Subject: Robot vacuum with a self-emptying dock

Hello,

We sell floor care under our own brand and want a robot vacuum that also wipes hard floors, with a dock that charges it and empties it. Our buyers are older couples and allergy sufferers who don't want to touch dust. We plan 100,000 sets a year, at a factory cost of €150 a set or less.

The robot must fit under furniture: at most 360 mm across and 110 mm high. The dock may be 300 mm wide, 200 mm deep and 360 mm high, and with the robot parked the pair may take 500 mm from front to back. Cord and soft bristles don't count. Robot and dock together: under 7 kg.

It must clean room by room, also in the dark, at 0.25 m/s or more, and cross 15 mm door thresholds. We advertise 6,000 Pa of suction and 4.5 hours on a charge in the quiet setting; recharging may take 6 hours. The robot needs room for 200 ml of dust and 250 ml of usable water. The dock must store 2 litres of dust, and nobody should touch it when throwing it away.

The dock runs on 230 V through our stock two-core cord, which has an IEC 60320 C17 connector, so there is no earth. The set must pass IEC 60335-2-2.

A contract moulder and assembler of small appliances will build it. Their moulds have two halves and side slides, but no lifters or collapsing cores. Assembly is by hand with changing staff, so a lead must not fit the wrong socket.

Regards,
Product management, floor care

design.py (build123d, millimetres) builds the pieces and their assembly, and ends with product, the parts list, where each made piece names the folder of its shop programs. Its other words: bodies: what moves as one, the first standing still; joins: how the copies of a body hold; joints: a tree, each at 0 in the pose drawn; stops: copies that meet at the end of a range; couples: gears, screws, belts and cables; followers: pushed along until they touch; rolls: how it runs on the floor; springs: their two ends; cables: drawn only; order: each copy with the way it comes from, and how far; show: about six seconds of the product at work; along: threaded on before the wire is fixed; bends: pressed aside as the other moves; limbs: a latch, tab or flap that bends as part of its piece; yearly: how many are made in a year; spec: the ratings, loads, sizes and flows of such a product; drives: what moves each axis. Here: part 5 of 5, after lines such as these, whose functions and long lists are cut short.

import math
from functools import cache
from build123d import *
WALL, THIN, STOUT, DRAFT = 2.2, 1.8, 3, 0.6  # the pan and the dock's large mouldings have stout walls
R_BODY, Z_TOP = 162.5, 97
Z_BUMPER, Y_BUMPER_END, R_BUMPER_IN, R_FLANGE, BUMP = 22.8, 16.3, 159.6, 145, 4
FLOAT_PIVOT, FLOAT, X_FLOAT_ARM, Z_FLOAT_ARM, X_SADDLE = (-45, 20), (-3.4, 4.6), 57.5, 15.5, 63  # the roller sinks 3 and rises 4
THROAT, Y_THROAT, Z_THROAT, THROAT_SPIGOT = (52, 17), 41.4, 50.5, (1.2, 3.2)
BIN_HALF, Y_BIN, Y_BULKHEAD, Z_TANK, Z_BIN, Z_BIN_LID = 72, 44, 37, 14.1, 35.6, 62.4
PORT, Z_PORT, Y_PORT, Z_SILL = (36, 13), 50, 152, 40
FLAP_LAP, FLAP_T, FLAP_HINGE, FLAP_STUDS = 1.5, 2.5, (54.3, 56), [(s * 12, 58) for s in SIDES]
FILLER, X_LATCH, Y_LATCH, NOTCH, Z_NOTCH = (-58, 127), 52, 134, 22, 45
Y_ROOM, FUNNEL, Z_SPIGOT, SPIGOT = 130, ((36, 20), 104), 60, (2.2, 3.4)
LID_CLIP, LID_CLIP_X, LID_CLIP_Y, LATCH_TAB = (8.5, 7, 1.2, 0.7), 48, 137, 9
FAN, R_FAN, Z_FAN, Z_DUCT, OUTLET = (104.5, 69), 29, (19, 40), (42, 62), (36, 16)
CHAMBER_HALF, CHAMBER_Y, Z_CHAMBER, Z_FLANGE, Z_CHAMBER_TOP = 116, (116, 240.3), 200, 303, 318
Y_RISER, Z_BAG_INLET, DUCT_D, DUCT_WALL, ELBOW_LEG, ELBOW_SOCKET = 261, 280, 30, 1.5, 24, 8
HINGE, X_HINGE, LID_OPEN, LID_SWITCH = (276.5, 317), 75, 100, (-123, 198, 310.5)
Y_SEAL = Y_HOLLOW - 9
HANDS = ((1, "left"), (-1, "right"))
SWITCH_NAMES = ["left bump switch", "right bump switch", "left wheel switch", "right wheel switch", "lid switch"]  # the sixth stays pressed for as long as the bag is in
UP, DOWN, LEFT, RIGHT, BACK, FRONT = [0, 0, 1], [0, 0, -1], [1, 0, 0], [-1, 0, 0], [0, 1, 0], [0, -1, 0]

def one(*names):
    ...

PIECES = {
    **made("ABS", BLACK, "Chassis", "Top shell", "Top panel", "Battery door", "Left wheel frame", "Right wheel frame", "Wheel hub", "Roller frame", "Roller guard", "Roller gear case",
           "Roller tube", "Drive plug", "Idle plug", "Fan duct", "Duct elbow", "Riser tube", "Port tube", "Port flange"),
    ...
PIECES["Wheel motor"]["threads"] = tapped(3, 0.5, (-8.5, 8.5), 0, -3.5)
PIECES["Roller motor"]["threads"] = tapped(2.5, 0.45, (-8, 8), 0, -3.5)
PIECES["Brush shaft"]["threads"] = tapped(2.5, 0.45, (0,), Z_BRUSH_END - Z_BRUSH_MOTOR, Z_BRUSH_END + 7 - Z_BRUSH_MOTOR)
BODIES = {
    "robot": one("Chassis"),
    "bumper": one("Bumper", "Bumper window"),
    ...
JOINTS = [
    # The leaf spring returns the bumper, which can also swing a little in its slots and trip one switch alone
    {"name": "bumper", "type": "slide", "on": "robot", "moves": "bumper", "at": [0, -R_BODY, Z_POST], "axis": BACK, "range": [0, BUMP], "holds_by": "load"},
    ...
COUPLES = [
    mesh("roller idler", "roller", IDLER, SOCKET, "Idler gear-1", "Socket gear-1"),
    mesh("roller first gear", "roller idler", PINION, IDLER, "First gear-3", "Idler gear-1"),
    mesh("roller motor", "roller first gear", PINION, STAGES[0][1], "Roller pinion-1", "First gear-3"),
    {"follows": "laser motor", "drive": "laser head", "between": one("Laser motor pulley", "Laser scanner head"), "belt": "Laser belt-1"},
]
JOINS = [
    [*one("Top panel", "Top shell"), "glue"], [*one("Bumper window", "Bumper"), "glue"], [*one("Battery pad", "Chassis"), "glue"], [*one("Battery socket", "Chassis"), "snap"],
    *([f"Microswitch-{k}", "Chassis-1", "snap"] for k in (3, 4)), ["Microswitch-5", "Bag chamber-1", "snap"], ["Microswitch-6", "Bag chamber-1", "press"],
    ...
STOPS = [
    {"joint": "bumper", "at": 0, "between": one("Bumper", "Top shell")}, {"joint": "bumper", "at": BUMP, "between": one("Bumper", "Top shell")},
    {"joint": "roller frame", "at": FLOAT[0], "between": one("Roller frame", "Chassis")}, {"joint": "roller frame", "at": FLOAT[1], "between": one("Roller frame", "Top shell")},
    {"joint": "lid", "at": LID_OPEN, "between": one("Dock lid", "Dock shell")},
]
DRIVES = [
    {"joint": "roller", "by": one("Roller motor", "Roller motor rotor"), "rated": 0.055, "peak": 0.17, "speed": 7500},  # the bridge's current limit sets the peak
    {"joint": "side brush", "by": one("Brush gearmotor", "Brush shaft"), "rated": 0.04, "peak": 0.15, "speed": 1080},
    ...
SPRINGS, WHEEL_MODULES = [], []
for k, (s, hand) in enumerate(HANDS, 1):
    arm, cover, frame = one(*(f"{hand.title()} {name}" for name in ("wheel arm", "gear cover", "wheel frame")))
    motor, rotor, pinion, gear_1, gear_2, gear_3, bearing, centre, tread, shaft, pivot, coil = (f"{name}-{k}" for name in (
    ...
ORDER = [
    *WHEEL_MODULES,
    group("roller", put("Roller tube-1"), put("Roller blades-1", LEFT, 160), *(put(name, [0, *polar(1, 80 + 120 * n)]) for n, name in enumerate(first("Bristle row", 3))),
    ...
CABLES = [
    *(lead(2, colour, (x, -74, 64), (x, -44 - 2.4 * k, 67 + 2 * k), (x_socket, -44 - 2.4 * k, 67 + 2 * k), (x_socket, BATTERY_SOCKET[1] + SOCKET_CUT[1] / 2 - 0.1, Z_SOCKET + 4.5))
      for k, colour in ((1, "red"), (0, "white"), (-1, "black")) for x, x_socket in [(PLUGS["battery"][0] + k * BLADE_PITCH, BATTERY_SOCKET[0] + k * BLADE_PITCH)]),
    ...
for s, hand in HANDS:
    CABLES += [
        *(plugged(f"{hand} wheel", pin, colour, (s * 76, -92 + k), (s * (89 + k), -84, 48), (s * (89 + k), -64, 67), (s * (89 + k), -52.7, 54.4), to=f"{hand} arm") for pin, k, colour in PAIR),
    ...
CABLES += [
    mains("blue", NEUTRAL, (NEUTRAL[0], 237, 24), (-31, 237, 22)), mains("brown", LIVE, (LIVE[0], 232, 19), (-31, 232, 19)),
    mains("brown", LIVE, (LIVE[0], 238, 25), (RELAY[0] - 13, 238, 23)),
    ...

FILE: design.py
product = {
    "name": "Robot vacuum with self-emptying dock",
    "yearly": 100000,
    "pieces": PIECES,
    "bodies": BODIES,
    "joins": JOINS,
    "joints": JOINTS,
    "stops": STOPS,
    "couples": COUPLES,
    "drives": DRIVES,
    "springs": SPRINGS,
    "followers": [*({"joint": name, "between": [f"Switch lever-{n}", by], "toward": -1}
                    for n, (name, by) in enumerate(zip(SWITCH_NAMES, ["Bumper-1", "Bumper-1", "Wheel motor-1", "Wheel motor-2", "Dock lid-1"]), 1)),
                  *({"joint": f"{hand} contact", "between": [f"Dock contact-{n}", f"Charge plate-{n}"], "toward": -1} for n, (_, hand) in enumerate(HANDS, 1))],
    "bends": [one("Bumper spring", "Bumper"), one("Throat", "Roller frame"), one("Lid gasket", "Bag chamber"),
              *(one("Port seal", name) for name in ("Dust bin", "Water tank", "Bin lid"))],
    "limbs": [{"name": "bin latch", "of": "Bin lid-1", "box": [[X_LATCH - 5.5, Y_LATCH + 0.5, Z_BIN_LID - LATCH_TAB - 0.5], [X_LATCH + 5.5, R_BODY, Z_BIN_LID + 5]],
               "at": [X_LATCH, Y_LATCH, Z_BIN_LID + THIN / 2], "axis": RIGHT, "range": [0, 5]},
              {"name": "inlet flap", "of": "Bin seal-1", "box": [[-THROAT[0] / 2 - 3, Y_BIN, Z_BIN], [THROAT[0] / 2 + 3, Y_BIN + 5, Z_SPIGOT - 1.5]],
               "at": [0, Y_BIN + THIN + 0.6, Z_SPIGOT - 1.5], "axis": LEFT, "range": [0, 70]},
              {"name": "emptying flap", "of": "Emptying flap-1", "box": [[-PORT[0], Y_PORT - 0.5, Z_BIN], [PORT[0], Y_PORT + FLAP_T + 0.5, sum(FLAP_HINGE) / 2]],
               "at": [0, Y_PORT + 0.5, sum(FLAP_HINGE) / 2], "axis": LEFT, "range": [0, 60]}],
    "rolls": {"along": FRONT, "wheels": [["left wheel", "Tyre-1"], ["right wheel", "Tyre-2"], ["caster roller", "Caster roller-1"]]},
    "cables": CABLES,
    "order": ORDER,
    "show": [
        {"move": {"roll": 330, "undock": 330, "laser head": 1080, "side brush": 900, "roller": 1440, "fan": 2160}, "seconds": 2, "steady": True},
        {"move": {"bumper": BUMP, "roller frame": FLOAT[1], "laser head": 1260, "side brush": 1080}, "seconds": 0.3},
        {"move": {"bumper": 0, "roller frame": 0, "laser head": 1440}, "seconds": 0.3},
        {"move": {"roll": 0, "undock": 0, "laser head": 2160}, "seconds": 1.5},
        {"move": {"blower": 1440}, "seconds": 0.4, "steady": True},
        {"move": {"lid": LID_OPEN}, "seconds": 0.8},
        {"move": {"lid": 0}, "seconds": 0.7},
    ],
    "spec": {
        "grams": 6100,
        "run_hours": 4.5,
        "watts": 16,
        "flows": [  # from the bin's filter to the fan's eye, and from the emptying port to the bag
            {"of": "air", "in": [BIN_HALF - 4, FAN[1], sum(Z_DUCT) / 2], "out": [*FAN, Z_FAN[1]], "bore": 12},
            {"of": "air", "in": [0, Y_SEAL + 2, Z_PORT], "out": [0, CHAMBER_Y[1] - 8, Z_BAG_INLET], "bore": 20},
        ],
    },
}
